Hello,

We are a small start-up writing motion software for indoor transport robots. To get it into users' hands we need a mobile platform on four mecanum wheels, which drives forwards, slides sideways and turns on the spot. Ten partner laboratories take the first units, and we expect about ten a year after that. Details will change once people use them, so nothing should tie us to large batches.

The load is up to 100 kg, all of which may stand on the middle of the deck. Single instruments of up to 10 kg may stand anywhere on it, and cases should not slide about. We need at least 650 x 650 mm of flat deck, no higher than 260 mm.

Fully loaded, it should reach 0.9 m/s within a second, and climb and hold on a 1:12 ramp. Floors are hard and dry, with steps of up to 5 mm at the joints. All four wheels must keep contact there, or our measurements are worthless.

It has to pass a door with 900 mm clear width under its own power, in whichever direction suits it best. Neither side may exceed 1.1 m, because of the lifts. Three people carry it into a van, so please stay below 70 kg empty.

Our computer commands it over a USB lead. An emergency stop must bring it to rest within 0.3 m from full speed, and the operator must be able to trigger it at the machine and from across the room. If the computer goes silent, it must stop by itself. We need an hour of ordinary driving per charge.

We can pay about EUR 9,000 per unit in a lot of ten. Our house colour is blue.

Kind regards

## Design

**What the floor and the ramp ask**

I expect about 54 kg empty, so 154 kg loaded. The 1:12 ramp pulls with 154 x 9.81 x 0.083 = 125 N. Rolling resistance, at an assumed 3%, adds 45 N, and 0.9 m/s in one second takes 139 N. All three together make 309 N.

The worst wheel load comes from 90 kg in the middle and 10 kg on a corner of the deck: 13.5 + 22.5 + 8 = 44 kg, or 430 N. I size the running gear for that and, rollers apart, for twice that over a bump.

**Wheels outside the body**

I first try to put the wheels under the deck. A wheel, its bearings and a gear motor in one line reach from 496 mm off the centre line to 81 mm. To bring the wheel inside a 750 mm deck I would have to move it in by 121 mm, and opposite motors would then collide. Right-angle gearboxes would avoid this, but they cost more. So the wheels stand outboard, the motors point inward, and the platform is 992 mm wide.

That is too wide for the door, but this vehicle can slide. Its length, over the stop buttons at both ends, is 833 mm, so it goes through sideways.

The wheels are 203 mm across. With a 152 mm wheel the axle would lie at 76 mm, and the 68 mm motor mount would cut into the lower frame rail, whose top is at 57 mm.

Each wheel has 15 bought rollers, 25 x 59 mm, of polyurethane on ball bearings. At 45 degrees a roller carries over 25 degrees of the circle, and the pitch is 24. With 14 rollers the pitch would be 25.7 degrees, and neighbouring rollers would no longer overlap at the floor. Bent stainless plates hold the rollers. They are laser cut and need no tooling.

**Drive**

309 N at a radius of 101.5 mm is 7.8 N m per wheel. A 24 V, 100 W brushless motor with a 30:1 planetary gearhead gives 8 N m rated and 16 peak. At 3,000 rpm the wheel turns at 100 rpm, which is 1.06 m/s.

The gearhead should not carry the wheel. The shaft runs in two 6004 bearings 40 mm apart in a turned housing, and a jaw coupling passes only torque. The wheel's middle is 54 mm outside the outer bearing, which therefore carries 430 x 94/40 = 1.0 kN. Peak side force at the floor adds 16 N m / 40 mm = 0.4 kN. Doubled over a bump, the load makes 2.4 kN in all, against a static rating of 5 kN.

Each motor has a spring-applied brake of 0.5 N m, 15 N m at the wheel. Four of them give 590 N at the floor, against 125 N on the ramp.

**Keeping four wheels down**

On a stiff frame, a 5 mm step lifts a wheel. A rocking front axle would cure that with fewer parts, but the deck would then stand on three points, with poor side support for tall equipment at that end. I give each wheel its own swinging carrier.

The carrier is a 10 mm plate outside the frame, pivoting 85 mm from the axle on a 20 mm steel shaft. A coil spring of 8.8 N/mm stands 155 mm from the pivot, which makes 8.8 x (155/85)² = 29 N/mm at the wheel. The 100 kg then takes 245/29 = 8.4 mm of the 18.4 mm upward travel. One wheel on a 5 mm step twists the four suspensions by 1.25 mm each. The empty platform has 2.2 mm of droop, so all wheels stay down.

The overhung wheel tries to tilt its carrier. Two plain bushes, about 175 mm apart at their middles, take this as 460 N and 266 N. They sit in blocks on an outer and an inner post, with a sheet web between the posts. Disc springs under the shaft's nut remove end play, and their friction damps the swing. Urethane buffers end the travel both ways.

**Frame and deck**

A welded frame needs a jig and resists changes. Slotted 20 x 20 mm aluminium profile needs only sawing, drilling and tapping, and takes a new bracket anywhere. It weighs about 0.5 kg/m, against 1.1 for 20 x 20 x 2 steel tube, which saves roughly 8 kg. Two grids of rails, 185 mm high overall, are joined by posts and stainless gussets.

The deck is 3 mm aluminium in five panels with embossed lugs 1 mm high for grip. The centre panel alone would sag about 9 mm under 981 N, so two profile beams support it. With the load shared, each bends 490 x 350/4 = 43 N m, which is 56 MPa. The panels and beams unscrew to free the batteries.

The walls are powder-coated blue aluminium sheet, 2.5 mm thick, as each of them bears at least one stop button.

The deck's grip alone may not hold a case in an emergency stop. At a friction of 0.2, 100 kg needs 100 x 3.5/0.2 - 981 = 769 N of extra pressure. Two straps crossed over the case give this with 222 N at each of their four ends, if they rise at 60 degrees. The beams then see 100 MPa, and their alloy yields at 170. So four lashing eyes of 3 mm stainless sheet stand on the outsides of the upper side rails. If a strap pulls one inward with 500 N, it pries on the rail's edge and pulls each of its two slot nuts with 500 x 15.5/9/2 = 430 N. This bends the slot's lips to about 76 MPa, less than half of what the profile bears. Two 25 mm straps with cam buckles, tightened by hand, are to come with each robot; they aren't in the model yet.

**Supply, stops and wiring**

Lithium batteries would save several kilograms. The mass limit doesn't need that and they cost more, so I take two sealed lead batteries, 12 V and 15 Ah, in series. They lie on a flat tray with the fuses, contactor, controller board and four motor drivers.

Someone pushed from the rear or side can't reach a button in front, so there are two on the front, two on the rear and one on each side. They and a radio stop are in series with the contactor's coil and the brakes. Any of them cuts the drives and lets the brakes close. The controller opens the same circuit when the computer goes silent.

Motor and encoder cables rise in a slack loop, so the carrier can swing, and reach the drivers through a grommet in the web. The wires of the side and rear buttons share these grommets. The USB lead leaves through a split gland, with its plug on.

**Putting it together**

The lower grid gets its tray, posts and webs first and stays open at the top. The carriers slide in from the sides, each with its motor, and the springs stand on their seats. Electrics and batteries follow. The upper grid is then lowered on. The carriers hang on their buffers, so this presses each spring by only 1 mm. Lashing eyes, wheels, covers and deck come last.

**Check against the brief**

- 100 kg in the middle, 10 kg anywhere: missed, because an emergency stop overloads the rollers. Standing, the worst wheel carries 46 kg and the rollers are rated for 50. A 5 mm step adds 1.25 x 29 = 36 N, which makes 50 kg, and the ramp adds more, so stronger rollers are needed there too, and this is to be tested. An emergency stop adds at least 100 x 3.5 x 0.225/0.53/2 = 74 N to a front wheel, which makes 54 kg. So the rollers need a higher rating, to be worked out for the tallest load. Neighbouring rollers nearly touch, so thicker ones would have to be fewer and longer, in wider wheels, for which the 1.1 m leaves room.
- Speed: met by calculation, 1.06 m/s.
- 0.9 m/s within a second, also on the ramp: met by calculation. At the final mass it takes 8.3 N m, just above the 8 rated, but only for that second. The 16 N m peak covers this and the inertia of rotors and wheels.
- Holding on 1:12: met, 590 N against 133 N at the final mass.
- Contact over 5 mm steps: met for travel at low speed. With 10 kg on the far corner, the lightest wheel of the empty platform keeps 154 - 36 - 30 - 20 (friction) = 68 N. At full speed, and on a hard start of the empty platform, to be tested. Climbing such a step sideways, on 25 mm rollers, is to be tested; the push it takes must be worked out first and may call for thicker ones.
- Stop within 0.3 m: to be tested. With a friction of 0.5 the wheels allow 3.5 m/s², so 0.16 m, and about 0.2 m with the brakes' delay. Down the ramp 2.7 m/s² are left, so 0.21 and about 0.25 m.
- Stop at the machine and from a distance: met, by six buttons on all four sides and by radio.
- Silent computer: to be tested. Each 0.1 s of waiting adds 0.11 m.
- Deck: met, 750 x 750 mm, 228 mm high over its screw heads; the lashing eyes stand outside it and reach 244 mm.
- Grip of the deck: to be tested, and so is the 222 N from straps tightened by hand.
- Door and lifts: met, 833 and 992 mm; the buttons at the sides stay between the wheels, within the 992.
- Mass: met by estimate. The finished parts add up to about 63 kg of the 70 allowed, not the 54 I expected at first. Stronger rollers, wider wheels, the deck's rim and the wheel guards must fit into the rest. The 63 kg raise the worst wheel load by about 5%. Over a bump the outer wheel bearing then takes 2.5 of its 5 kN, and the pivot shaft 2 x 280 N x 175 mm + 16 N m = 114 N m, or 145 MPa of the 300 that C45 bears.
- An hour per charge: to be tested. I expect about 120 W: 48 N x 1.06 m/s at an assumed 60% efficiency, plus 36 W for the board and brakes. Half of the 360 Wh then gives 1.5 h, less with many starts. At rated torque on all wheels (560 W) it is only some 20 minutes.
- USB, colour, dry floors: met. The body is partly open underneath, so wet floors are excluded.
- Price: not costed, so EUR 9,000 isn't shown; it takes quotes for a lot of ten before release. Lead batteries, bought rollers and gear motors, sawn profile and laser-cut sheet serve it.

There are two more weak spots, and both stay open. The carrier arm is short, so rated torque moves a wheel by 8 N m / 85 mm / 29 N/mm = 3.2 mm, and an empty platform touches its droop buffers on a hard start. So the controller must limit its starts: 0.9 m/s² takes 1.9 N m, or 0.8 mm. The lashing eyes also help only when the straps are used. In an emergency stop a loose case with a friction below 0.36 slides, and up to 100 kg can fall on someone's feet. So the manual must forbid driving with a case that isn't strapped down, and the deck needs a rim to hold back a forgotten one. The eyes are only 45 mm from the wheels, which can draw in a hanging strap, so the manual must also have loose ends tied up and unused straps taken off, and the wheels need guards there.

**Not safe to load yet**

The model below still lacks the stronger rollers, the deck's rim and the wheel guards. They hold up its release.

design.py (build123d, millimetres) builds the pieces and their assembly, and ends with product, the parts list, where each made piece names the folder of its shop programs. Its other words: bodies: what moves as one, the first standing still; joins: how the copies of a body hold; joints: a tree, each at 0 in the pose drawn; stops: copies that meet at the end of a range; couples: gears, screws, belts and cables; rolls: how it runs on the floor; springs: their two ends; cables: drawn only; order: each copy with the way it comes from, and how far; show: about six seconds of the product at work; along: threaded on before the wire is fixed; carries: the load of its use; yearly: how many are made in a year; spec: the ratings, loads, sizes and flows of such a product; drives: what moves each axis; tools: tool points with their payload. Part 1 of 3:

FILE: design.py
import math

from build123d import *


# x runs forward and y along the axles. A size that ends in _X or _Y is measured from the middle of the robot, one in _Z from the floor.
FIT = 0.06  # play of a slip or running fit, off the shaft
LEAD = 0.5  # lead-in chamfer
EDGE_BREAK = 0.3  # chamfer round the deck panels, the covers and the tray, which are too large or too thin to tumble
M5, M5_CLEAR, M8, M8_CLEAR = 5, 5.5, 8, 9
DOWEL_D, DOWEL_L, DOWEL_CLEAR = 4, 10, 4.1
TAP_DRILL = {5: 4.2, 8: 6.8}
PITCH = {3: 0.5, 4: 0.7, 5: 0.8, 8: 1.25}

# Deck: five panels of tread plate, whose tabs share one row of screws on each rail
DECK, DECK_Z, DECK_T = 750, 225, 3
EDGE = DECK / 2
SEAM, SEAM_GAP = DECK / 4, 0.8
TAB, CENTRE_TAB, END_TAB, END_TAB_X, PANEL_R = 15, 120, 100, 282, 2
CENTRE_SCREW, STRIP_SCREW_X, END_SCREW_Y = 40, 146, 123
LUG_PITCH, LUG_L, LUG_W, LUG_H = 28.5, 22, 3, 1  # flat top of a tread lug; the plate is embossed rather than rolled, then cut
HALF_LUG_L, LUG_TO_SCREW = 10, 8.5  # a lug stops short of a screw's head
FIRST_LUG_X, FIRST_LUG = 7, EDGE - 11.5  # where the pattern starts

# Frame: aluminium profile 20 x 20 and 20 x 40, slot 5, core for M5
BAR, SLOT, SLOT_LIP, SLOT_DEEP, SLOT_WIDE, SLOT_SIDE, BAR_R = 20, 5.2, 1.8, 6.35, 11, 3.4, 1
CORE_TAP, SHORT_TAP, BOLT_SINK = 14, 7, 9  # depth of the tapped cores, counterbore for a cap screw
FRAME_TOP, FRAME_H = DECK_Z - DECK_T, 185
FRAME_LOW = FRAME_TOP - FRAME_H
UPPER_Z, LOWER_Z = FRAME_TOP - BAR / 2, FRAME_LOW + BAR / 2
OUTER, INNER, POST_X = EDGE - BAR / 2, SEAM + TAB / 2, 155  # middles of the rails and posts
LONG_RAIL, CROSS_RAIL, POST_H = DECK - 2 * BAR, 2 * INNER - BAR, FRAME_H - 2 * BAR
GUSSET_T, GUSSET_PITCH = 3, 30
EYE_X, EYE_W, EYE_LOW, EYE_TOP, EYE_SLOT, EYE_SLOT_Y, EYE_PITCH = 265, 60, -9, 32, (34, 6), 21.5, 40  # lashing eyes for 25 mm straps; heights are from the middle of the upper side rail
BEAM_L, BEAM_Y, BEAM_SCREW_X = CROSS_RAIL - 1, 45, INNER - BAR  # two beams bear the centre panel, and lift out for the batteries
LEDGE_L, LEDGE_SCREWS_Y = 140, (20, 60)  # a ledge under each upper cross rail bears their ends
WEB_L, WEB_H, WEB_Z, WEB_PITCH = 170, 140, 131, 56  # shear web from each inner post to its wide post
WEB_Y = INNER + (WEB_L - BAR) / 2
GROMMET_BORE, GROMMET_HOLE, GROMMET_D, GROMMET_LIP = 28, 35, 42, 3

# Covers
SHEET = 2.5
COVER_H, SIDE_COVER = FRAME_H + 2, 289
SIDE_SCREW_X = SIDE_COVER / 2 - 10.5
GLAND_AT = (-30, 190)  # y and z on the front cover
STOPS_AT, SWITCH_AT, RADIO_AT = [(290, 160), (-290, 160)], (45, 130), (-130, 130)  # y and z on the front cover, clear of the wheels' tracks; the rear cover has the same two stop buttons
CHARGE_AT = (-80, 130)  # x and z on the left cover
SIDE_STOP_AT = (0, 160)  # the middle of each side cover, as high as the other stop buttons

# Wheel
WHEEL_R, WHEEL_X, WHEEL_Y, WHEEL_W = 101.5, 265, 458, 70
ROLLERS, ROLLER_ANGLE, ROLLER_D, ROLLER_L = 15, 45, 25, 59
ROLLER_CIRCLE = WHEEL_R - ROLLER_D / 2
CORE_D, CORE_BORE, CORE_L = 18, 14, 60
ROLLER_BEARING, ROLLER_RACE = (8, 16, 5), 10.6  # two sealed 688 ball bearings: bore, outside, width; and over the inner ring
SLEEVE_BORE, SLEEVE_L = 5.2, 66
PLATE_T, PLATE_BEND_R = 3, 4
PLATE_IN = WHEEL_W / 2 - PLATE_T  # from the wheel's middle to a plate
EAR_ROOT, EAR_TIP, EAR_R, EAR_RELIEF = 73, 96, 6, 9  # the bent ears that carry the rollers; a wide, round relief spares their roots
HUB_D, HUB_FLANGE, HUB_PILOT, HUB_PILOT_H, HUB_PCD, HUB_SCREWS = 78, 10, 50, 4, 66, 6
HUB_WAIST, HUB_SINK_D, HUB_SINK = 40, 30, 14
HUB_END = PLATE_IN + HUB_PILOT_H
WASHER_D, WASHER_T = 28, 6

# Carrier
PIVOT_X, CARRIER_Y, CARRIER_T = 180, 397, 10  # CARRIER_Y: the plate's inner face
SWING = WHEEL_X - PIVOT_X
DROOP, BUMP = -1.5, 12.5  # degrees, 20.6 mm at the wheel; the full payload takes it to the middle
TOP_BAR, TOP_BAR_L, TOP_BAR_X, TOP_BAR_Z, REBATE, TOP_BAR_PITCH = 20, 218, 257, 168, 12, 100
TOP_SCREW_Z = TOP_BAR_Z - TOP_BAR + REBATE / 2
NOSE_X, NOSE_Z, NOSE_H, NECK_X, KEEL_Z, KEEL_L, PIVOT_BOSS = 366, 97, 15, 346, 54, 70, 21
PIVOT_D, PIVOT_COLLAR, PIVOT_SPIGOT = 20, 25, 16
PIVOT_FLANGE, PIVOT_FLANGE_T, PIVOT_PCD = 40, 10, 31  # four screws hold the carrier plate on it
PIVOT_BORE, PIVOT_BORE_L = 15, 115  # the shaft's inner half is hollow
PIVOT_BUSH = (PIVOT_D, 23, 16.5, 30, 1.5)  # sold oversize for an H7 seat
BLOCK_W, BLOCK_FOOT = 2 * (PIVOT_X - POST_X - BAR / 2), WHEEL_R - FRAME_LOW - BAR  # a pivot block lies against its post and stands on the lower rail
BLOCK_TOP, BLOCK_SCREWS = 27, (-35, -19, 19)  # above the pivot
COLLAR_L = CARRIER_Y - EDGE - PIVOT_BUSH[4]
PIVOT_SPAN = CARRIER_Y - (INNER - BAR / 2 - PIVOT_BUSH[4])  # from the plate to the inner bush's flange
# A nut, set half a turn past touch, presses the shaft's collar and a shim on the bushes' flanges through two disc springs.
# Their 450 N leave no end play wherever the blocks stand, and the friction, 20 N at the wheel, damps the swing
SHIM_D, SHIM_T = 28, 1  # DIN 988
DISC_D, DISC_BORE, DISC_T, DISC_H = 40, 20.4, 1, 2.05  # DIN 2093 C 40, as fitted; 2.3 high when free
LOCK_NUT_D, LOCK_NUT_H, PAST_NUT = 32, 9, 2  # KMK 4, on the pivot and wheel shafts; their threads run two pitches past its locking insert
PIVOT_THREAD = PIVOT_SPAN + SHIM_T + DISC_T  # the thread's relief lies between the bores of the two disc springs, so the shaft centres both
PIVOT_L, END_TAP = PIVOT_SPAN + SHIM_T + round(2 * DISC_H) + LOCK_NUT_H + PAST_NUT, 19
BUFFER_X, BUFFER_Y, DROOP_BUFFER = 357, CARRIER_Y + CARRIER_T / 2, (13, 30)
BRACKET_T, BRACKET_SCREWS_X = 5, (315, 340)

# Spring, 8.8 N/mm, which is 29 N/mm at the wheel
SPRING_AT, SPRING_OD, SPRING_WIRE, SPRING_COILS, SPRING_FREE = 335, 32, 3.5, 7.5, 90
ARM_W, ARM_H, ARM_PITCH, ARM_TAP = 20, 25, 12, 17
ARM_Z, ARM_REACH = NOSE_Z - ARM_H / 2, CARRIER_Y - SPRING_AT
ARM_L = ARM_REACH + 14
HEEL_X, HEEL_Z = SPRING_AT - ARM_W / 2, NOSE_Z - ARM_H - 2  # under the arm the carrier plate's edge runs level, clear of the stop bracket while the droop buffer gives
THIN_NUT_H, SEAT_D, SEAT_T, SEAT_SPIGOT, SEAT_TIP, SEAT_H = 4, 35, 4, 24.4, 20, 12  # a like seat at each end, with a short, tapered spigot
GUIDE_BOLT_L, SEAT_LIFT = 45, 3  # the lower seat can be set 3 higher, or 3 lower, which frees the spring on the hanging carrier
SEAT_Z, UPPER_SEAT_Z = NOSE_Z + SEAT_LIFT + THIN_NUT_H, FRAME_TOP - BAR - BRACKET_T
SPRING_LOW, SPRING_TOP = SEAT_Z + SEAT_T, UPPER_SEAT_Z - SEAT_T
SPRING_SCREW, BUMP_BUFFER = 325, (25, 43)
BUMP_AT = (PIVOT_X + SWING * math.cos(math.radians(BUMP)), 340)  # beside the spring, where the motor mount's barrel meets it squarely

# Drive
SHAFT_D, BEARING_D, BEARING_W, BEARING_PITCH = 20, 42, 12, 40  # two 6004 bearings
BEARING_SEAT = SHAFT_D + 0.01  # k6, for the inner rings; the outer rings slide into H7
BORE_CLIP = (44.5, 1.85, 1.75)  # DIN 472 42 x 1.75: groove diameter and width, thickness
HOUSING_D, HOUSING_NOSE, HOUSING_BACK, HOUSING_LIP = 54, 19, 42, 37
FLANGE_D, FLANGE_T, FLANGE_PCD, REGISTER_H = 88, 8, 78, 6
BEARING_FRONT = 13  # from the carrier plate to the outer bearing's outer face
BEARING_SPAN = BEARING_PITCH + BEARING_W
SHOULDER_Y = CARRIER_Y + BEARING_FRONT
SHAFT_COLLAR, SHAFT_COLLAR_L = 25, WHEEL_Y - HUB_END - SHOULDER_Y
SHAFT_FRONT = WHEEL_Y + HUB_END - HUB_SINK - 1 - SHOULDER_Y
THREAD_END, RELIEF_D, RELIEF_W = BEARING_SPAN + LOCK_NUT_H + PAST_NUT, 18.5, 2
COUPLING_D, COUPLING_BORE, COUPLING_HUB, COUPLING_GAP = 35, 14, 20, 14
SHAFT_BACK = THREAD_END + COUPLING_HUB
HUB_KEY, COUPLING_KEY = (6, 32, 3.5, 2.8), (5, 16, 3, 2.3)  # DIN 6885: width, length, depth in the shaft and in the hub
HUB_KEY_AT, COUPLING_KEY_AT = (SHAFT_COLLAR_L + SHAFT_FRONT) / 2, -THREAD_END - COUPLING_HUB / 2
SPACER_D = 25
GEAR_D, GEAR_L, GEAR_PILOT, GEAR_PCD, GEAR_SHAFT, GEAR_TAP, RATIO = 60, 80, 40, 52, 30, 10, 30  # planetary gearhead, 60 frame
MOTOR_L, ENCODER_D, ENCODER_L, MOTOR_PLUG, PLUG_H = 77, 44, 20, 135, 12
BRAKE_D, BRAKE_L, BRAKE_BORE, BRAKE_DISC, BRAKE_HUB = 46, 25, 6, (33, 4), (10.5, 8)  # spring-applied, 0.5 N m, which is 15 N m at the wheel
GEAR_Y = SHOULDER_Y - SHAFT_BACK - COUPLING_GAP - GEAR_SHAFT
MOUNT_D, MOUNT_BORE, MOUNT_WALL, MOUNT_FLANGE, SIGHT_HOLE = 68, 62, 8, 12, 8
MOUNT_L, SIGHT_AT = CARRIER_Y - FLANGE_T - GEAR_Y, GEAR_SHAFT + COUPLING_GAP / 2

# Tray and what stands on it
TRAY_Z = LOWER_Z + BAR / 2 + SHEET
TRAY_END, TRAY_SIDE_ARM, TRAY_MIDDLE, TRAY_TONGUE = EDGE - 1, 143, (INNER + BAR / 2 - 1, 184), 60  # arms for the drivers, a tongue for the board
TRAY_SCREW_X, TRAY_SCREW_Y, TONGUE_SCREW_Y = 120, 160, 45
CLINCH_HOLE, STANDOFF_D, STANDOFF_L = 6.4, 4.2, 10
BATTERY_L, BATTERY_W, BATTERY_H, BATTERY_POLE = 151, 98, 95, (52, 30)
PAD_L, PAD_W, PAD_T, PAD_GAP = 80, 16, 5, 3.5  # six foam pads, squeezed by 30%, take up the batteries' tolerance
BATTERY_Y, STRAP_Y, STOP_X, STRAP_H = BATTERY_W / 2, BATTERY_W + PAD_GAP, BATTERY_L / 2 + PAD_GAP, BATTERY_H + PAD_GAP
STRAP_W, STRAP_FOOT, STRAP_SCREW_Y = 40, 127, 118
STOP_L, STOP_H, STOP_FOOT, STOP_SCREW = 110, 22, 24, (95, 40)
FOOT_T = 3  # mounting flange of a bought unit
DRIVER_AT, DRIVER_L, DRIVER_W, DRIVER_H, DRIVER_PITCH = (72, 285), 118, 76, 33, 106
FUSE_AT, CONTACTOR_AT, SMALL_FUSES_AT, FUSE_BLOCK_AT = (145, 85), (145, 10), (145, -65), (-145, 0)
UNIT_PITCH, FUSE_BLOCK_PITCH, BLADE_PITCH = 56, 104, 18
STUD_PITCH, STUD_H, LUG_REACH, LUG_RISE, FUSE_H, CONTACTOR_H, FUSE_BLOCK_H = 26, 11, 18, 4, 18, 46, 20
LUG_END = STUD_PITCH / 2 + LUG_REACH
BLOCK_STUD_X, BLOCK_OUTLETS, BLOCK_RETURN, BLOCK_HALF = -15, (-10, -3, 17, 24), 31, 45
BOARD_AT, BOARD_L, BOARD_W, BOARD_T, BOARD_PITCH = (275, 0), 110, 90, 1.6, (100, 80)
BOARD_Z = TRAY_Z - SHEET + STANDOFF_L
BOARD_SOCKETS = {"J1": (-22, 37), "J2": (-46, 27), "J3": (-46, 9), "J4": (-46, -9), "J5": (-46, -27), "J6": (8, -37), "J7": (-22, -37), "J8": (38, 37), "J9": (35, -37),
                 "J10": (27, 37), "J11": (-35, 37), "J12": (-35, -37), "J13": (20, -37), "USB": (48, -12)}
CLIP_D, CLIP_T, CLIP_REACH = 16, 1.4, 16
CLIP_RISE, CLIP_GRIP = CLIP_D / 2 + CLIP_T, 2 * CLIP_T + 0.2
FEED_LANE, WIRE_LANE, FEED_CLIP_X, WIRE_CLIPS_X, MOTOR_LANE_Z = 135, 162, 50, (0, 140), 172
OVERHEAD_X, OVERHEAD_Y, DROP_X, DROP_CLIPS_Y, STOP_LANE_X = 40, 160, INNER + CLIP_REACH, (130, 85), 314  # the covers' wires hang under the upper rails
OVERHEAD_Z = FRAME_TOP - BAR - CLIP_RISE

UP = (Align.CENTER, Align.CENTER, Align.MIN)
DOWN = (Align.CENTER, Align.CENTER, Align.MAX)
SIDES = (1, -1)


def mirrored(*points):
    """Each point in all four quadrants."""
    return sorted({(sx * x, sy * y) for x, y in points for sx in SIDES for sy in SIDES})


def on_circle(diameter, count, start=0):
    return [turned((diameter / 2, 0), start + 360 * k / count) for k in range(count)]


def turned(point, degrees):
    c, s = math.cos(math.radians(degrees)), math.sin(math.radians(degrees))
    return (point[0] * c - point[1] * s, point[0] * s + point[1] * c)


def half_section(*points):
    """The (radius, z) outline of a round piece."""
    with BuildSketch(Plane.XZ) as section:
        Polygon(*points, align=None)
    return section.sketch


def stepped(*steps):
    """Outline of a shaft's end, from the tip inward. Each step is (diameter, z of its outer end, z of its inner end), and starts with a lead-in."""
    points = []
    for diameter, start, end in steps:
        points += [(diameter / 2 - LEAD, start), (diameter / 2, start + math.copysign(LEAD, end - start)), (diameter / 2, end)]
    return points


def rim_edges(sheet):
    """The outer edges of both faces of a flat piece."""
    return [edge for face in sheet.faces().filter_by(Plane.XY) for edge in face.outer_wire().edges()]


# ---------------------------------------------------------------- frame

def profile_outline(cells):
    """Outline of a slotted profile of one or two cells along x, as (x, y) or (x, y, radius)."""
    half, points = BAR / 2, []
    flank = [(SLOT / 2, 0), (SLOT / 2, SLOT_LIP), (SLOT_WIDE / 2, SLOT_LIP), (SLOT_WIDE / 2, SLOT_SIDE), (SLOT / 2, SLOT_DEEP)]
    groove = flank + [(-a, deep) for a, deep in reversed(flank)]
    for side in range(4):
        slots, height = (cells, half) if side % 2 == 0 else (1, cells * half)
        points.append((*turned((slots * half, height), 90 * side), BAR_R))
        for k in range(slots):
            points += [turned((a + (slots - 1 - 2 * k) * half, height - deep), 90 * side) for a, deep in groove]
    return points


HOLLOW_SIDE = [(2.7, -8.2), (2.7, -5.9), (6.1, -2.5), (6.1, 2.5), (2.7, 5.9), (2.7, 8.2)]
PROFILE_HOLLOW = HOLLOW_SIDE + [(-x, -y) for x, y in HOLLOW_SIDE]  # between the two cells of the wide profile


def profile_cores(cells):
    return [((2 * k + 1 - cells) * BAR / 2, 0) for k in range(cells)]


# Length, cells, tapped depth, and cross holes: (place along the bar, side that the screw comes from, counterbored)
BARS = {
    "Side rail": (DECK, 1, SHORT_TAP, [(s * OUTER, (1, 0), False) for s in SIDES] + [(s * POST_X, (0, 1), True) for s in SIDES]),
    "End rail": (LONG_RAIL, 1, CORE_TAP, [(s * INNER, (1, 0), True) for s in SIDES]),
    "Inner rail": (LONG_RAIL, 1, CORE_TAP, [(s * INNER, (1, 0), True) for s in SIDES] + [(s * POST_X, (0, 1), True) for s in SIDES]),
    "Cross rail": (CROSS_RAIL, 1, CORE_TAP, []),
    "Deck beam": (BEAM_L, 1, 0, [(s * BEAM_SCREW_X, (0, 1), True) for s in SIDES]),
    "Post": (POST_H, 1, CORE_TAP, []),
    "Wide post": (POST_H, 2, CORE_TAP, []),
}


def profile_bar(name):
    length, cells, tapped, cross_holes = BARS[name]
    with BuildPart() as bar:
        with BuildSketch() as section:
            Polygon(*[p[:2] for p in profile_outline(cells)], align=None)
            fillet([v for v in section.vertices() if abs(v.X) + abs(v.Y) > (cells + 1) * BAR / 2 - LEAD], BAR_R)
            with Locations(*profile_cores(cells)):
                Circle(TAP_DRILL[M5] / 2, mode=Mode.SUBTRACT)
            if cells > 1:
                Polygon(*PROFILE_HOLLOW, align=None, mode=Mode.SUBTRACT)
        extrude(amount=length / 2, both=True)
        if tapped:
            with Locations(*[(x, y, s * (length - tapped) / 2) for x, y in profile_cores(cells) for s in SIDES]):
                Cylinder(M5 / 2, tapped, mode=Mode.SUBTRACT)
        for z, (x, y), sunk in cross_holes:
            with Locations(Plane((x * BAR / 2, y * BAR / 2, z), z_dir=(x, y, 0))):
                Cylinder(M5_CLEAR / 2, BAR, align=DOWN, mode=Mode.SUBTRACT)
                if sunk:
                    Cylinder(BOLT_SINK / 2, SLOT_DEEP, align=DOWN, mode=Mode.SUBTRACT)
    return bar.part


def make_side_rail():
    return profile_bar("Side rail")


def make_end_rail():
    return profile_bar("End rail")


def make_inner_rail():
    return profile_bar("Inner rail")


def make_cross_rail():
    return profile_bar("Cross rail")


def make_deck_beam():
    return profile_bar("Deck beam")


LEDGE_SCREWS, BEAM_SCREWS = [(INNER, s * y) for s in SIDES for y in LEDGE_SCREWS_Y], [(BEAM_SCREW_X, s * BEAM_Y) for s in SIDES]


def make_beam_ledge():
    with BuildPart() as ledge:
        with BuildSketch():
            with Locations(((INNER + BEAM_SCREW_X) / 2, 0)):
                RectangleRounded(2 * BAR - 1, LEDGE_L, 3)
            for places, diameter in ((LEDGE_SCREWS, M5_CLEAR), (BEAM_SCREWS, M5)):
                with Locations(*places):
                    Circle(diameter / 2, mode=Mode.SUBTRACT)
        extrude(amount=BRACKET_T)
    return ledge.part


def make_post():
    return profile_bar("Post")


def make_wide_post():
    return profile_bar("Wide post")


def make_gusset():
    with BuildPart() as gusset:
        with BuildSketch() as flat:
            with Locations((GUSSET_PITCH / 2, 0)):
                Rectangle(GUSSET_PITCH + BAR, BAR)
            with Locations((0, GUSSET_PITCH / 2)):
                Rectangle(BAR, GUSSET_PITCH + BAR)
            fillet(flat.vertices(), 2)
            with Locations((0, 0), (GUSSET_PITCH, 0), (0, GUSSET_PITCH)):
                Circle(M5_CLEAR / 2, mode=Mode.SUBTRACT)
        extrude(amount=GUSSET_T / 2, both=True)
    return gusset.part


def make_lashing_eye():
    """Its back is at z = 0 and the rail's middle at y = 0; the strap's slot stands above the deck."""
    with BuildPart() as eye:
        with BuildSketch():
            with Locations((0, (EYE_LOW + EYE_TOP) / 2)):
                RectangleRounded(EYE_W, EYE_TOP - EYE_LOW, 6)
            with Locations((0, EYE_SLOT_Y)):
                SlotOverall(*EYE_SLOT, mode=Mode.SUBTRACT)
            with Locations(*[(s * EYE_PITCH / 2, 0) for s in SIDES]):
                Circle(M5_CLEAR / 2, mode=Mode.SUBTRACT)
        extrude(amount=GUSSET_T)
    return eye.part


WEB_SCREWS = [(s * (WEB_L - BAR) / 2, k * WEB_PITCH) for s in SIDES for k in (-1, 0, 1)]
GROMMET_AT = (DRIVER_AT[1] - WEB_Y, MOTOR_LANE_Z - WEB_Z)


def make_shear_web():
    with BuildPart() as web:
        with BuildSketch():
            RectangleRounded(WEB_L, WEB_H, 3)
            with Locations(*WEB_SCREWS):
                Circle(M5_CLEAR / 2, mode=Mode.SUBTRACT)
            with Locations(GROMMET_AT):
                Circle(GROMMET_HOLE / 2, mode=Mode.SUBTRACT)
        extrude(amount=SHEET / 2, both=True)
    return web.part


# ---------------------------------------------------------------- deck and covers

STRIP_SCREWS = [(s * x, y) for s in SIDES for x in (STRIP_SCREW_X, OUTER) for y in (INNER, OUTER)]
END_PANEL_SCREWS = [(x, s * y) for s in SIDES for x, y in ((INNER, END_SCREW_Y), (OUTER, END_SCREW_Y), (END_TAB_X, INNER))]
CENTRE_PANEL_SCREWS = mirrored((CENTRE_SCREW, INNER), (INNER, CENTRE_SCREW))


def strip_outline():
    inside = SEAM + SEAM_GAP / 2
    with BuildSketch() as flat:
        with Locations((0, (inside + EDGE) / 2)):
            Rectangle(DECK, EDGE - inside)
        with Locations((0, inside)):
            Rectangle(CENTRE_TAB + SEAM_GAP, 2 * TAB, mode=Mode.SUBTRACT)
            with GridLocations(2 * END_TAB_X, 0, 2, 1):
                Rectangle(END_TAB + SEAM_GAP, 2 * TAB, mode=Mode.SUBTRACT)
        fillet(flat.vertices(), PANEL_R)
    return flat.sketch


def end_panel_outline():
    inside, width = SEAM + SEAM_GAP / 2, 2 * SEAM - SEAM_GAP
    with BuildSketch() as flat:
        with Locations(((inside + EDGE) / 2, 0)):
            Rectangle(EDGE - inside, width)
        with Locations((END_TAB_X, 0)):
            Rectangle(END_TAB - SEAM_GAP, width + 2 * TAB)
        with Locations((inside, 0)):
            Rectangle(2 * TAB, CENTRE_TAB + SEAM_GAP, mode=Mode.SUBTRACT)
        fillet(flat.vertices(), PANEL_R)
    return flat.sketch


def centre_panel_outline():
    width = 2 * SEAM - SEAM_GAP
    with BuildSketch() as flat:
        Rectangle(width, width)
        Rectangle(CENTRE_TAB - SEAM_GAP, width + 2 * TAB)
        Rectangle(width + 2 * TAB, CENTRE_TAB - SEAM_GAP)
        fillet(flat.vertices(), PANEL_R)
    return flat.sketch


# Outline, screws, and one point of the lug pattern
PANELS = {
    "Deck strip": (strip_outline, STRIP_SCREWS, (FIRST_LUG_X, FIRST_LUG)),
    "Deck end panel": (end_panel_outline, END_PANEL_SCREWS, (FIRST_LUG, 0)),
    "Deck centre panel": (centre_panel_outline, CENTRE_PANEL_SCREWS, (0, 0)),
}


def tread_lugs(name):
    """(x, y, angle, length) of each lug: rows that lean one way and the other in turn, and run out through the edges. Where a screw is in the way, half a lug stands."""
    outline, screws, (x0, y0) = PANELS[name]
    box, steps, lugs = outline().bounding_box(), round(2 * DECK / LUG_PITCH), []

    def clear(x, y, angle, length):
        offsets = [turned((sx - x, sy - y), -angle) for sx, sy in screws]
        return all(math.hypot(max(abs(u) - (length - LUG_W) / 2, 0), v) > LUG_TO_SCREW for u, v in offsets)

    for row in range(-steps, steps):
        for column in range(-steps + (steps + row) % 2, steps, 2):
            x, y, angle = x0 + column * LUG_PITCH / 2, y0 + row * LUG_PITCH / 2, 45 if row % 2 else -45
            if max(box.min.X - x, x - box.max.X, box.min.Y - y, y - box.max.Y) < LUG_L / 3:
                u, v = turned(((LUG_L - HALF_LUG_L) / 2, 0), angle)
                choices = [(x, y, angle, LUG_L)] + [(x + s * u, y + s * v, angle, HALF_LUG_L) for s in SIDES]
                lugs += [lug for lug in choices if clear(*lug)][:1]
    return lugs


def lug_faces(length):
    """The foot of a lug, then its flanks and top."""
    with BuildPart() as lug:
        with BuildSketch():
            SlotOverall(length + 2 * LUG_H, LUG_W + 2 * LUG_H)
        extrude(amount=LUG_H, taper=45)
    return lug.faces().sort_by(Axis.Z)


def tread_panel(name):
    """Cut from a larger plate, whose two skins carry the same lugs, one thickness apart. The rim's chamfer runs on through the lugs that meet it."""
    outline, screws, _ = PANELS[name]
    box = outline().bounding_box()
    with BuildPart() as plain:
        with Locations(box.center()):
            Box(box.size.X + 2 * LUG_L, box.size.Y + 2 * LUG_L, DECK_T, align=UP)
        with Locations(*screws):
            Hole(M5_CLEAR / 2)
    under, *faces, top = plain.faces().sort_by(Axis.Z)
    lugs, forms = tread_lugs(name), {length: lug_faces(length) for length in (LUG_L, HALF_LUG_L)}
    for skin, z in ((under, 0), (top, DECK_T)):
        places = [(Location((x, y, z), angle), forms[length]) for x, y, angle, length in lugs]
        faces.append(Face(skin.outer_wire(), [*skin.inner_wires(), *[at * form[0].outer_wire() for at, form in places]]))
        faces += [at * face for at, form in places for face in form[1:]]
    with BuildPart() as rim:
        extrude(outline(), amount=DECK_T + LUG_H + EDGE_BREAK)
        chamfer(rim.edges().group_by(Axis.Z)[-1], LUG_H + 2 * EDGE_BREAK)
        chamfer(rim.edges().group_by(Axis.Z)[0], EDGE_BREAK)
    with BuildPart() as panel:
        add(Solid(Shell(faces)), clean=False)
        add(rim.part, clean=False, mode=Mode.INTERSECT)
    return panel.part


def make_deck_strip():
    return tread_panel("Deck strip")


def make_deck_end_panel():
    return tread_panel("Deck end panel")


def make_deck_centre_panel():
    return tread_panel("Deck centre panel")


END_COVER_SCREWS = [(u, z) for u in (-OUTER, 0, OUTER) for z in (LOWER_Z, UPPER_Z)]
SIDE_COVER_SCREWS = [(s * SIDE_SCREW_X, z) for s in SIDES for z in (LOWER_Z, UPPER_Z)]
SWITCH_PITCH = 48
SWITCH_SCREWS = mirrored((SWITCH_PITCH / 2, SWITCH_PITCH / 2))
RADIO_SCREWS = [(s * 35, 0) for s in SIDES]
GLAND_HOLE = SOCKET_HOLE = 16.2  # M16 gland and socket
STOP_HOLE = 22.3  # for 22 mm buttons
STOP_HOLES = [(at, STOP_HOLE) for at in STOPS_AT]
CONTROL_HOLES = STOP_HOLES + [(SWITCH_AT, 12), (RADIO_AT, 12)]  # buttons, switch shaft, aerial
CONTROL_HOLES += [((y + u, z + v), diameter) for (y, z), screws, diameter in ((SWITCH_AT, SWITCH_SCREWS, 4.5), (RADIO_AT, RADIO_SCREWS, M5_CLEAR)) for u, v in screws]


def cover(length, holes):
    with BuildPart() as sheet:
        with BuildSketch():
            with Locations((0, COVER_H / 2)):
                RectangleRounded(length, COVER_H, 1)
            for (u, z), diameter in holes:
                with Locations((u, z - FRAME_LOW)):
                    Circle(diameter / 2, mode=Mode.SUBTRACT)
        extrude(amount=SHEET)
        chamfer(rim_edges(sheet), EDGE_BREAK)
    return sheet.part


def make_rear_cover():
    return cover(DECK, [(at, M5_CLEAR) for at in END_COVER_SCREWS] + STOP_HOLES)


def make_front_cover():
    return cover(DECK, [(at, M5_CLEAR) for at in END_COVER_SCREWS] + [(GLAND_AT, GLAND_HOLE)] + CONTROL_HOLES)


def make_right_cover():
    return cover(SIDE_COVER, [(at, M5_CLEAR) for at in SIDE_COVER_SCREWS] + [(SIDE_STOP_AT, STOP_HOLE)])


def make_left_cover():
    return cover(SIDE_COVER, [(at, M5_CLEAR) for at in SIDE_COVER_SCREWS] + [((-CHARGE_AT[0], CHARGE_AT[1]), SOCKET_HOLE), (SIDE_STOP_AT, STOP_HOLE)])


# ---------------------------------------------------------------- wheel

COS, SIN = math.cos(math.radians(ROLLER_ANGLE)), math.sin(math.radians(ROLLER_ANGLE))
BEND_SETBACK = PLATE_BEND_R * math.tan(math.radians(ROLLER_ANGLE / 2))
EAR_BEND = (SLEEVE_L / 2 - PLATE_IN * COS) / SIN - BEND_SETBACK  # from the roller's middle to the start of the bend
EAR_REACH = (PLATE_IN - SLEEVE_L / 2 * COS) / SIN - BEND_SETBACK  # from the end of the bend to the roller's bolt
HUB_DOWELS = on_circle(HUB_PCD, 2, 90)  # they clock the two plates to each other, and so set the gap between the ears


def wheel_star():
    """The flat middle of a wheel plate: a saw tooth for each ear, with a relief at the root of its bend."""
    back, relief, foot = EAR_ROOT - EAR_RELIEF, EAR_BEND + 1, EAR_BEND + 4
    tooth = [(EAR_TIP, EAR_BEND - 3), (EAR_TIP, EAR_BEND), (EAR_ROOT, EAR_BEND), (EAR_ROOT, relief), (back, relief), (back, foot)]
    with BuildSketch() as flat:
        Polygon(*[turned(p, 360 * k / ROLLERS) for k in range(ROLLERS) for p in tooth], align=None)
        with Locations(*[turned((EAR_ROOT - EAR_RELIEF / 2, relief), 360 * k / ROLLERS) for k in range(ROLLERS)]):
            Circle(EAR_RELIEF / 2, mode=Mode.SUBTRACT)
        Circle(HUB_PILOT / 2, mode=Mode.SUBTRACT)
        with PolarLocations(HUB_PCD / 2, HUB_SCREWS):
            Circle(M5_CLEAR / 2, mode=Mode.SUBTRACT)
        with Locations(*HUB_DOWELS):
            Circle(DOWEL_CLEAR / 2, mode=Mode.SUBTRACT)
    return flat.sketch


def ear_outline():
    """An ear beyond its bend, which lies along y = 0."""
    with BuildSketch() as flat:
        with BuildLine():
            left, right = (ROLLER_CIRCLE + EAR_R * math.cos(math.radians(150)), EAR_REACH + EAR_R / 2), (ROLLER_CIRCLE + EAR_R, EAR_REACH)
            Polyline(left, (EAR_ROOT, 0), (EAR_TIP, 0), right)
            ThreePointArc(right, (ROLLER_CIRCLE, EAR_REACH + EAR_R), left)
        make_face()
        with Locations((ROLLER_CIRCLE, EAR_REACH)):
            Circle(M5_CLEAR / 2, mode=Mode.SUBTRACT)
    return flat.sketch


def make_right_hand_plate():
    bend_axis = Axis((0, EAR_BEND, -PLATE_BEND_R), (-1, 0, 0))
    with BuildPart() as ear:
        with BuildSketch(Plane.XZ.offset(-EAR_BEND)):
            with Locations(((EAR_ROOT + EAR_TIP) / 2, PLATE_T / 2)):
                Rectangle(EAR_TIP - EAR_ROOT, PLATE_T)
        revolve(axis=bend_axis, revolution_arc=ROLLER_ANGLE)
        with BuildSketch(Plane((0, EAR_BEND + PLATE_BEND_R * SIN, PLATE_BEND_R * (COS - 1)), (1, 0, 0), (0, SIN, COS))):
            add(ear_outline())
        extrude(amount=PLATE_T)
    with BuildPart() as plate:
        extrude(wheel_star(), amount=PLATE_T, dir=(0, 0, 1))
        with PolarLocations(0, ROLLERS):
            add(ear.part)
    return plate.part


def make_left_hand_plate():
    return mirror(make_right_hand_plate(), Plane.XZ)


HUB_FLOOR = HUB_END - HUB_SINK
HUB_SIDE = stepped((HUB_PILOT - 0.2, HUB_END, PLATE_IN), (HUB_D, PLATE_IN, PLATE_IN - HUB_FLANGE)) + [(HUB_WAIST / 2, PLATE_IN - HUB_FLANGE)]
HUB_BORE = [(SHAFT_D / 2 + LEAD, -HUB_END), (SHAFT_D / 2, LEAD - HUB_END), (SHAFT_D / 2, HUB_FLOOR), (HUB_SINK_D / 2, HUB_FLOOR), (HUB_SINK_D / 2, HUB_END - LEAD), (HUB_SINK_D / 2 + LEAD, HUB_END)]


def make_wheel_hub():
    with BuildPart() as hub:
        revolve(half_section(*HUB_SIDE, *[(r, -z) for r, z in reversed(HUB_SIDE)], *HUB_BORE), Axis.Z)
        with Locations((0, 0, HUB_FLOOR)):
            Box(SHAFT_D / 2 + HUB_KEY[3], HUB_KEY[0], 2 * HUB_END, align=(Align.MIN, Align.CENTER, Align.MAX), mode=Mode.SUBTRACT)
        with PolarLocations(HUB_PCD / 2, HUB_SCREWS):
            Hole(M5 / 2)
        with Locations(*HUB_DOWELS):
            Hole(DOWEL_D / 2)
    return hub.part


def tread_radius(along):
    """Radius of a roller at that distance from its middle: the barrels together fill the wheel's circle."""
    angle = 0
    for _ in range(30):
        angle = math.atan((along - (WHEEL_R - ROLLER_CIRCLE / math.cos(angle)) * math.sin(angle) * SIN) * SIN / ROLLER_CIRCLE)
    return (WHEEL_R * math.cos(angle) - ROLLER_CIRCLE) * math.hypot(1, math.tan(angle) * COS)


def groove(diameter, start, width, outside):
    with BuildPart() as ring:
        revolve(half_section((diameter / 2, start), (outside / 2, start), (outside / 2, start + width), (diameter / 2, start + width)), Axis.Z)
    return ring.part


# A roller is bought complete: tread, core, two ball bearings and the sleeve that its bolt clamps between two ears.

def make_roller_tread():
    end = tread_radius(ROLLER_L / 2)
    with BuildPart() as tread:
        with BuildSketch(Plane.XZ):
            with BuildLine():
                ThreePointArc((end, -ROLLER_L / 2), (ROLLER_D / 2, 0), (end, ROLLER_L / 2))
                Polyline((end, ROLLER_L / 2), (CORE_D / 2, ROLLER_L / 2), (CORE_D / 2, -ROLLER_L / 2), (end, -ROLLER_L / 2))
            make_face()
        revolve(axis=Axis.Z)
    return tread.part


ROLLER_SHOULDER = CORE_L / 2 - ROLLER_BEARING[2]


def both_ends(*half):
    """A round piece that is the same at each end, from the outline of its upper half."""
    with BuildPart() as piece:
        revolve(half_section(*half, *[(r, -z) for r, z in reversed(half)]), Axis.Z)
    return piece.part


def make_roller_core():
    seat = ROLLER_BEARING[1] / 2
    return both_ends((CORE_D / 2, CORE_L / 2), (seat, CORE_L / 2), (seat, ROLLER_SHOULDER), (CORE_BORE / 2, ROLLER_SHOULDER))


def make_roller_bearing():
    """The outer ring with its balls and seals."""
    return outer_ring(ROLLER_BEARING[1], ROLLER_BEARING[2], CORE_BORE, ROLLER_RACE)


def make_roller_sleeve():
    """With the bearings' inner rings and a spacer outside each, so that thrust along the roller passes through the balls."""
    return both_ends((SLEEVE_BORE / 2, SLEEVE_L / 2), *stepped((ROLLER_RACE, SLEEVE_L / 2, ROLLER_SHOULDER)), (ROLLER_BEARING[0] / 2, ROLLER_SHOULDER))


def make_end_washer():
    with BuildPart() as washer:
        Cylinder(WASHER_D / 2, WASHER_T, align=UP)
        Hole(M8_CLEAR / 2)
    return washer.part


# ---------------------------------------------------------------- carrier and suspension

FLANGE_SCREWS = on_circle(FLANGE_PCD, 4, 45)
GEAR_SCREWS = on_circle(GEAR_PCD, 4, 45)
PIVOT_SCREWS = on_circle(PIVOT_PCD, 4, 45)
# On the carrier plate, from the axle: x toward the robot's end, y up
TOP_BAR_SCREWS = [(TOP_BAR_X - WHEEL_X + s * TOP_BAR_PITCH / 2, TOP_SCREW_Z - WHEEL_R) for s in SIDES]
ARM_SCREWS = [(SPRING_AT - WHEEL_X, ARM_Z - WHEEL_R + s * ARM_PITCH / 2) for s in SIDES]
PLATE_SCREWS = FLANGE_SCREWS + ARM_SCREWS + [(x - SWING, y) for x, y in PIVOT_SCREWS]


def carrier_outline():
    top = TOP_BAR_Z - TOP_BAR + REBATE
    corners = [(PIVOT_X - PIVOT_BOSS, WHEEL_R - PIVOT_BOSS), (WHEEL_X - KEEL_L / 2, KEEL_Z), (WHEEL_X + KEEL_L / 2, KEEL_Z), (HEEL_X, HEEL_Z), (NECK_X, HEEL_Z), (NECK_X, NOSE_Z), (NOSE_X, NOSE_Z),
               (NOSE_X, NOSE_Z + NOSE_H), (NECK_X, NOSE_Z + NOSE_H), (NECK_X - NOSE_H, top), (PIVOT_X + PIVOT_BOSS, top), (PIVOT_X - PIVOT_BOSS, WHEEL_R + PIVOT_BOSS)]
    with BuildSketch() as flat:
        Polygon(*[(x - WHEEL_X, z - WHEEL_R) for x, z in corners], align=None)
        fillet(flat.vertices(), 2)
    return flat.sketch


def make_carrier_plate():
    with BuildPart() as plate:
        extrude(carrier_outline(), amount=CARRIER_T / 2, both=True)
        Hole(HOUSING_D / 2)
        with Locations((-SWING, 0)):
            Hole(PIVOT_SPIGOT / 2)
        chamfer([e for e in plate.edges().filter_by(GeomType.CIRCLE) if e.is_closed], LEAD)
        with Locations(*PLATE_SCREWS):
            Hole(M5_CLEAR / 2)
        with Locations(*TOP_BAR_SCREWS):
            Hole(M5 / 2)
    return plate.part


def make_carrier_bar():
    """Lies along x with its outer face at z = 0 and its top at y = 0; the rebate takes the plate's edge."""
    with BuildPart() as bar:
        Box(TOP_BAR_L, TOP_BAR, TOP_BAR, align=(Align.CENTER, Align.MAX, Align.MAX))
        with Locations((0, -TOP_BAR, 0)):
            Box(TOP_BAR_L, REBATE, CARRIER_T, align=(Align.CENTER, Align.MIN, Align.MAX), mode=Mode.SUBTRACT)
        with Locations(*[(s * TOP_BAR_PITCH / 2, TOP_SCREW_Z - TOP_BAR_Z) for s in SIDES]):
            Hole(M5_CLEAR / 2)
    return bar.part


def drilled_depth(diameter, depth):
    """To the drill's tip, for a blind thread of that depth."""
    return depth + 3 * PITCH[diameter] + 0.3 * TAP_DRILL[diameter]


def tapped_hole(diameter, depth):
    """What a drill and a tap take out, downward from z = 0."""
    core, tip = TAP_DRILL[diameter] / 2, drilled_depth(diameter, depth)
    with BuildPart() as hole:
        revolve(half_section((0, 0), (diameter / 2, 0), (diameter / 2, -depth), (core, -depth), (core, 0.6 * core - tip), (0, -tip)), Axis.Z)
    return hole.part


def make_spring_arm():
    with BuildPart() as arm:
        Box(ARM_W, ARM_H, ARM_L, align=DOWN)
        with GridLocations(0, ARM_PITCH, 1, 2):
            add(tapped_hole(M5, ARM_TAP), mode=Mode.SUBTRACT)
        with Locations(Plane.XZ.shift_origin((0, 0, -ARM_REACH))):
            Hole(M8 / 2)
    return arm.part


SEAT_OUTLINE = [(SEAT_TIP / 2, SEAT_H), (SEAT_SPIGOT / 2, SEAT_T + SPRING_WIRE), (SEAT_SPIGOT / 2, SEAT_T), (SEAT_D / 2, SEAT_T), (SEAT_D / 2, 0)]
SEAT_FLATS = 32


def make_spring_seat():
    with BuildPart() as seat:
        revolve(half_section((M8 / 2, SEAT_H), *SEAT_OUTLINE, (M8 / 2, 0)), Axis.Z)
        Box(SEAT_FLATS, 2 * SEAT_D, 2 * SEAT_H, mode=Mode.INTERSECT)
    return seat.part


def make_spring():
    with BuildPart() as spring:
        Cylinder(SPRING_OD / 2, SPRING_TOP - SPRING_LOW, align=UP)
        Hole(SPRING_OD / 2 - SPRING_WIRE)
    return spring.part


def bracket(corners, holes, buffer):
    """A plate with screw holes, each as (place, diameter), and a tapped hole for a buffer, which is its origin."""
    with BuildPart() as plate:
        with BuildSketch() as flat:
            Polygon(*[(x - buffer[0], y - buffer[1]) for x, y in corners], align=None)
            fillet(flat.vertices(), 2.5)
            for (x, y), diameter in [*holes, (buffer, M5)]:
                with Locations((x - buffer[0], y - buffer[1])):
                    Circle(diameter / 2, mode=Mode.SUBTRACT)
        extrude(amount=BRACKET_T / 2, both=True)
    return plate.part


SPRING_PLATE_SCREWS = [(BUMP_AT[0], OUTER), (SPRING_SCREW, OUTER), (OUTER, SPRING_SCREW)]
STOP_BRACKET_SCREWS = [(x, OUTER) for x in BRACKET_SCREWS_X]


def make_spring_plate():
    near, post, far, margin = SPRING_SCREW - 12, EDGE - BAR - 1, EDGE - 2, 14
    corners = [(BUMP_AT[0] - margin, BUMP_AT[1] - margin), (near, near), (far, near), (far, post), (post, post), (post, far), (BUMP_AT[0] - margin, far)]
    return bracket(corners, [(at, M5_CLEAR) for at in SPRING_PLATE_SCREWS] + [((SPRING_AT, SPRING_AT), M8_CLEAR)], BUMP_AT)


def make_stop_bracket():
    start, post, tip = BRACKET_SCREWS_X[0] - 10, EDGE - BAR - 3, 9
    corners = [(start, EDGE - BAR), (post, EDGE - BAR), (post, EDGE + tip), (BUFFER_X + tip, BUFFER_Y - tip), (BUFFER_X + tip, BUFFER_Y + tip), (BUFFER_X - 12, BUFFER_Y + tip), (start + 22, EDGE), (start, EDGE)]
    return bracket(corners, [(at, M5_CLEAR) for at in STOP_BRACKET_SCREWS], (BUFFER_X, BUFFER_Y))


def make_pivot_block():
    with BuildPart() as block:
        with Locations((0, BLOCK_TOP)):
            Box(BLOCK_W, BLOCK_TOP + BLOCK_FOOT, BAR, align=(Align.CENTER, Align.MAX, Align.MAX))
        Hole(PIVOT_BUSH[1] / 2)
        chamfer(block.faces().sort_by(Axis.Z)[-1].edges().filter_by(GeomType.CIRCLE), LEAD)
        with Locations(*[Plane((0, y, -BAR / 2), z_dir=(1, 0, 0)) for y in BLOCK_SCREWS]):
            Hole(M5_CLEAR / 2)
    return block.part


PIVOT_NOSE = CARRIER_T - LEAD
PIVOT_FRONT = stepped((PIVOT_SPIGOT - FIT, PIVOT_NOSE, 0), (PIVOT_FLANGE, 0, -PIVOT_FLANGE_T))
PIVOT_BACK = stepped((PIVOT_D - FIT, -PIVOT_L, -COLLAR_L), (PIVOT_COLLAR, -COLLAR_L, -PIVOT_FLANGE_T))  # its end is threaded M20 x 1
PIVOT_HOLLOW = [(PIVOT_BORE / 2, -PIVOT_L), (PIVOT_BORE / 2, PIVOT_BORE_L - 0.3 * PIVOT_BORE - PIVOT_L), (0, PIVOT_BORE_L - PIVOT_L)]


def make_pivot_shaft():
    with BuildPart() as shaft:
        revolve(half_section((0, PIVOT_NOSE), *PIVOT_FRONT, *reversed(PIVOT_BACK), *PIVOT_HOLLOW), Axis.Z)
        add(groove(RELIEF_D, -PIVOT_THREAD - RELIEF_W, RELIEF_W, PIVOT_COLLAR), mode=Mode.SUBTRACT)
        with Locations(*PIVOT_SCREWS):
            Hole(M5 / 2)
    return shaft.part


# ---------------------------------------------------------------- drive

BEARING_FLOOR = BEARING_FRONT - BEARING_SPAN
HOUSING_FRONT = stepped((HOUSING_D - FIT, HOUSING_NOSE, 0), (FLANGE_D, 0, -FLANGE_T))
HOUSING_REAR = stepped((HOUSING_D, -HOUSING_BACK, -FLANGE_T - REGISTER_H), (MOUNT_BORE - FIT, -FLANGE_T - REGISTER_H, -FLANGE_T))
HOUSING_BORE = [(BEARING_D / 2 + 1, HOUSING_NOSE), (BEARING_D / 2, HOUSING_NOSE - 1), (BEARING_D / 2, BEARING_FLOOR), (HOUSING_LIP / 2, BEARING_FLOOR), (HOUSING_LIP / 2, -HOUSING_BACK)]


def make_bearing_housing():
    with BuildPart() as housing:
        revolve(half_section(*HOUSING_FRONT, *reversed(HOUSING_REAR), *reversed(HOUSING_BORE)), Axis.Z)
        add(groove(HOUSING_LIP, BEARING_FRONT, BORE_CLIP[1], BORE_CLIP[0]), mode=Mode.SUBTRACT)
        with Locations(*FLANGE_SCREWS):
            Hole(M5_CLEAR / 2)
    return housing.part


MOUNT_REAR = stepped((MOUNT_D, 0, MOUNT_L - MOUNT_FLANGE))
MOUNT_FRONT = stepped((FLANGE_D, MOUNT_L, MOUNT_L - MOUNT_FLANGE))
MOUNT_INSIDE = [(MOUNT_BORE / 2 + LEAD, MOUNT_L), (MOUNT_BORE / 2, MOUNT_L - LEAD), (MOUNT_BORE / 2, MOUNT_WALL), (GEAR_PILOT / 2, MOUNT_WALL), (GEAR_PILOT / 2, LEAD), (GEAR_PILOT / 2 + LEAD, 0)]


def make_motor_mount():
    with BuildPart() as mount:
        revolve(half_section(*MOUNT_REAR, *reversed(MOUNT_FRONT), *MOUNT_INSIDE), Axis.Z)
        with Locations(*GEAR_SCREWS):
            Hole(M5_CLEAR / 2)
        with Locations(*FLANGE_SCREWS):
            Hole(M5 / 2)
        with Locations(Plane((0, 0, SIGHT_AT), z_dir=(0, 1, 0))):
            Cylinder(SIGHT_HOLE / 2, MOUNT_D, align=UP, mode=Mode.SUBTRACT)  # shows the coupling's spider
    return mount.part


SHAFT_OUTER = stepped((SHAFT_D - FIT / 2, SHAFT_FRONT, SHAFT_COLLAR_L), (SHAFT_COLLAR, SHAFT_COLLAR_L, 0))
RELIEF_AT = -BEARING_SPAN - RELIEF_W / 2
SHAFT_INNER = stepped((COUPLING_BORE - FIT / 2, -SHAFT_BACK, -THREAD_END), (SHAFT_D, -THREAD_END, RELIEF_AT))  # the coupling's seat, then M20 x 1
SHAFT_SEATS = [(BEARING_SEAT / 2, RELIEF_AT + RELIEF_W), (BEARING_SEAT / 2, 0)]
KEYWAYS = [(HUB_KEY, HUB_KEY_AT, SHAFT_D), (COUPLING_KEY, COUPLING_KEY_AT, COUPLING_BORE)]


def make_wheel_shaft():
    with BuildPart() as shaft:
        revolve(half_section((0, SHAFT_FRONT), *SHAFT_OUTER, *reversed(SHAFT_INNER + SHAFT_SEATS), (0, -SHAFT_BACK)), Axis.Z)
        add(groove(RELIEF_D, RELIEF_AT, RELIEF_W, SHAFT_COLLAR), mode=Mode.SUBTRACT)
        with Locations((0, 0, SHAFT_FRONT)):
            add(tapped_hole(M8, END_TAP), mode=Mode.SUBTRACT)
        for (width, length, depth, _), z, diameter in KEYWAYS:
            with BuildSketch(Plane((diameter / 2 - depth, 0, z), (0, 0, 1), (1, 0, 0))):
                SlotOverall(length, width)
            extrude(amount=depth, mode=Mode.SUBTRACT)
    return shaft.part


SPACER_L, SPACER_BORE, SPACER_EDGE = BEARING_PITCH - BEARING_W, SHAFT_D + 0.25, 0.3


def make_bearing_spacer():
    with BuildPart() as spacer:
        Cylinder(SPACER_D / 2, SPACER_L)
        Hole(SPACER_BORE / 2)
        chamfer(spacer.edges().filter_by(GeomType.CIRCLE).group_by(SortBy.RADIUS)[0], SPACER_EDGE)
    return spacer.part


# ---------------------------------------------------------------- tray, battery fixings, board

TRAY_SCREWS = mirrored((TRAY_SCREW_X, OUTER), (TRAY_SCREW_X, INNER), (INNER, TRAY_SCREW_Y)) + [(OUTER, s * TONGUE_SCREW_Y) for s in SIDES]
DRIVER_SCREWS = mirrored(*[(DRIVER_AT[0] + s * DRIVER_PITCH / 2, DRIVER_AT[1]) for s in SIDES])
UNIT_SCREWS = [(x, y + s * UNIT_PITCH / 2) for x, y in (FUSE_AT, CONTACTOR_AT, SMALL_FUSES_AT) for s in SIDES] + [(FUSE_BLOCK_AT[0] + 8, s * FUSE_BLOCK_PITCH / 2) for s in SIDES]
STRAP_SCREWS, STOP_SCREWS = mirrored((0, STRAP_SCREW_Y)), mirrored(STOP_SCREW)

TRAY_CLIPS = [(x, y, -1) for x, y in mirrored((FEED_CLIP_X, FEED_LANE))] + [(x, s * WIRE_LANE, 1) for x in WIRE_CLIPS_X for s in SIDES]  # x, y, and whether the screw lies outward
CLIP_SCREWS = [(x, y + out * math.copysign(CLIP_REACH, y)) for x, y, out in TRAY_CLIPS]
CLINCH_NUTS = DRIVER_SCREWS + UNIT_SCREWS + STRAP_SCREWS + STOP_SCREWS + CLIP_SCREWS
BOARD_HOLES = mirrored((BOARD_PITCH[0] / 2, BOARD_PITCH[1] / 2))
STANDOFFS = [(BOARD_AT[0] + x, BOARD_AT[1] + y) for x, y in BOARD_HOLES]


def make_tray():
    with BuildPart() as tray:
        with BuildSketch() as flat:
            Rectangle(2 * TRAY_SIDE_ARM, 2 * TRAY_END)
            Rectangle(2 * TRAY_MIDDLE[0], 2 * TRAY_MIDDLE[1])
            Rectangle(TRAY_END, 2 * TRAY_TONGUE, align=(Align.MIN, Align.CENTER))
            fillet(flat.vertices(), 3)
            for places, diameter in ((TRAY_SCREWS, M5_CLEAR), (CLINCH_NUTS, CLINCH_HOLE), (STANDOFFS, STANDOFF_D)):
                with Locations(*places):
                    Circle(diameter / 2, mode=Mode.SUBTRACT)
        extrude(amount=SHEET)
        chamfer(rim_edges(tray), EDGE_BREAK)
    return tray.part


def folded(middle_line, width, holes):
    """Sheet bent along y, from the corners of its middle line in x and z. The inside radius is one thickness."""
    with BuildPart() as piece:
        with BuildSketch(Plane.XZ):
            with BuildLine():
                FilletPolyline(*middle_line, radius=1.5 * SHEET)
            trace(line_width=SHEET)
        extrude(amount=width / 2, both=True)
        with Locations(*holes):
            Hole(M5_CLEAR / 2)
    return piece.part


STRAP_LINE = [(STRAP_FOOT, SHEET / 2), (STRAP_Y + SHEET / 2, SHEET / 2), (STRAP_Y + SHEET / 2, STRAP_H + SHEET / 2)]
STOP_LINE = [(STOP_X + STOP_FOOT, SHEET / 2), (STOP_X + SHEET / 2, SHEET / 2), (STOP_X + SHEET / 2, STOP_H)]


def make_battery_strap():
    return folded(STRAP_LINE + [(-x, z) for x, z in reversed(STRAP_LINE)], STRAP_W, mirrored((STRAP_SCREW_Y, 0)))


def make_battery_stop():
    return folded(STOP_LINE, STOP_L, [(STOP_SCREW[0], s * STOP_SCREW[1]) for s in SIDES])


def make_battery_pad():
    with BuildPart() as pad:
        Box(PAD_L, PAD_W, PAD_T, align=UP)
    return pad.part


BOARD_HOLE, BOARD_R = 3.2, 3


def make_controller_board():
    with BuildPart() as board:
        with BuildSketch():
            RectangleRounded(BOARD_L, BOARD_W, BOARD_R)
            with Locations(*BOARD_HOLES):
                Circle(BOARD_HOLE / 2, mode=Mode.SUBTRACT)
        extrude(amount=BOARD_T)
    return board.part


# ---------------------------------------------------------------- standard parts

HEX_KEY = {3: 2.5, 5: 4}
CAP_HEAD, BUTTON_HEAD = {3: 5.5, 5: 8.5}, {4: (7.6, 2.2, 2.5), 5: (9.5, 2.75, 3), 8: (14, 4.4, 5)}


def hexagon(flats, z=0):
    with BuildSketch(Plane.XY.offset(z)) as flat:
        RegularPolygon(flats / 2, 6, major_radius=False)
    return flat.sketch


def make_cap_screw(d, length):
    """ISO 4762."""
    head, tip = CAP_HEAD[d] / 2, 0.12 * d
    with BuildPart() as screw:
        revolve(half_section((0, -length), (d / 2 - tip, -length), (d / 2, tip - length), (d / 2, 0), (head, 0), (head, 0.9 * d), (head - 0.1 * d, d), (0, d)), Axis.Z)
        extrude(hexagon(HEX_KEY[d], d), amount=-0.55 * d, mode=Mode.SUBTRACT)
    return screw.part


def make_button_screw(d, length):
    """ISO 7380."""
    (head, height, key), tip = BUTTON_HEAD[d], 0.12 * d
    rim, crown = (head / 2, 0.15 * height), (0.6 * key, height)
    with BuildPart() as screw:
        with BuildSketch(Plane.XZ):
            with BuildLine():
                Polyline(crown, (0, height), (0, -length), (d / 2 - tip, -length), (d / 2, tip - length), (d / 2, 0), (head / 2, 0), rim)
                RadiusArc(rim, crown, -0.6 * head)
            make_face()
        revolve(axis=Axis.Z)
        extrude(hexagon(key, height), amount=-0.65 * height, mode=Mode.SUBTRACT)
    return screw.part


def make_guide_bolt():
    """ISO 4017."""
    with BuildPart() as bolt:
        Cylinder(M8 / 2, GUIDE_BOLT_L, align=DOWN)
        chamfer(bolt.edges().sort_by(Axis.Z)[0], 0.6)
        extrude(hexagon(13), amount=5.3)
    return bolt.part


SET_SCREW_D, SET_SCREW_L = 4, 8


def make_set_screw():
    """ISO 4026."""
    with BuildPart() as screw:
        Cylinder(SET_SCREW_D / 2, SET_SCREW_L, align=DOWN)
        chamfer(screw.edges().sort_by(Axis.Z)[0], LEAD)
        extrude(hexagon(2), amount=-2.5, mode=Mode.SUBTRACT)
    return screw.part


def make_roller_nut():
    """ISO 7040 M5."""
    with BuildPart() as nut:
        extrude(hexagon(8), amount=4.7)
        Cylinder(3.75, 6.2, align=UP)
        chamfer(nut.faces().sort_by(Axis.Z)[-1].edges(), LEAD)
        Hole(M5 / 2)
    return nut.part


def make_seat_nut():
    """ISO 4035 M8."""
    with BuildPart() as nut:
        extrude(hexagon(13), amount=THIN_NUT_H)
        Hole(M8 / 2)
    return nut.part


def make_slot_nut():
    """Its shoulders bear on the slot's lips at z = 0; the long end, with the sprung ball, points along x."""
    flank = [(2.4, 0.8), (2.4, 0), (4, 0), (4, -2.4), (2.7, -3.7)]
    with BuildPart() as nut:
        with BuildSketch(Plane.YZ.offset(-4)):
            Polygon(*[(-y, z) for y, z in flank], *reversed(flank), align=None)
        extrude(amount=11.5)
        with Locations((5.9, 0, -3.5)):
            Sphere(1)
        Hole(M5 / 2)
    return nut.part


def make_clinch_nut():
    with BuildPart() as nut:
        Cylinder(8.7 / 2, 2, align=UP)
        Cylinder(CLINCH_HOLE / 2, 0.9, align=DOWN)
        Hole(M5 / 2)
    return nut.part


def make_standoff():
    with BuildPart() as standoff:
        Cylinder(STANDOFF_D / 2, STANDOFF_L, align=UP)
        Hole(1.5)
    return standoff.part


def make_flanged_bush(bore, outside, length, flange, thickness):
    end = thickness - length
    with BuildPart() as bush:
        revolve(half_section((bore / 2, end), (outside / 2 - 0.4, end), (outside / 2, end + 0.8), (outside / 2, 0), (flange / 2, 0), (flange / 2, thickness), (bore / 2, thickness)), Axis.Z)
    return bush.part


BEARING_SPLIT = 27


def make_bearing_inner_ring():
    with BuildPart() as ring:
        Cylinder(BEARING_SPLIT / 2, BEARING_W, align=UP)
        Hole(SHAFT_D / 2)
    return ring.part


def outer_ring(outside, width, race, split):
    seal, bore = 0.3, split / 2 + 0.05
    with BuildPart() as ring:
        revolve(half_section((bore, seal), (race / 2, seal), (race / 2, 0), (outside / 2, 0), (outside / 2, width), (race / 2, width), (race / 2, width - seal), (bore, width - seal)), Axis.Z)
    return ring.part


def make_bearing_outer_ring():
    """With its balls and seals."""
    return outer_ring(BEARING_D, BEARING_W, HOUSING_LIP - 1, BEARING_SPLIT)
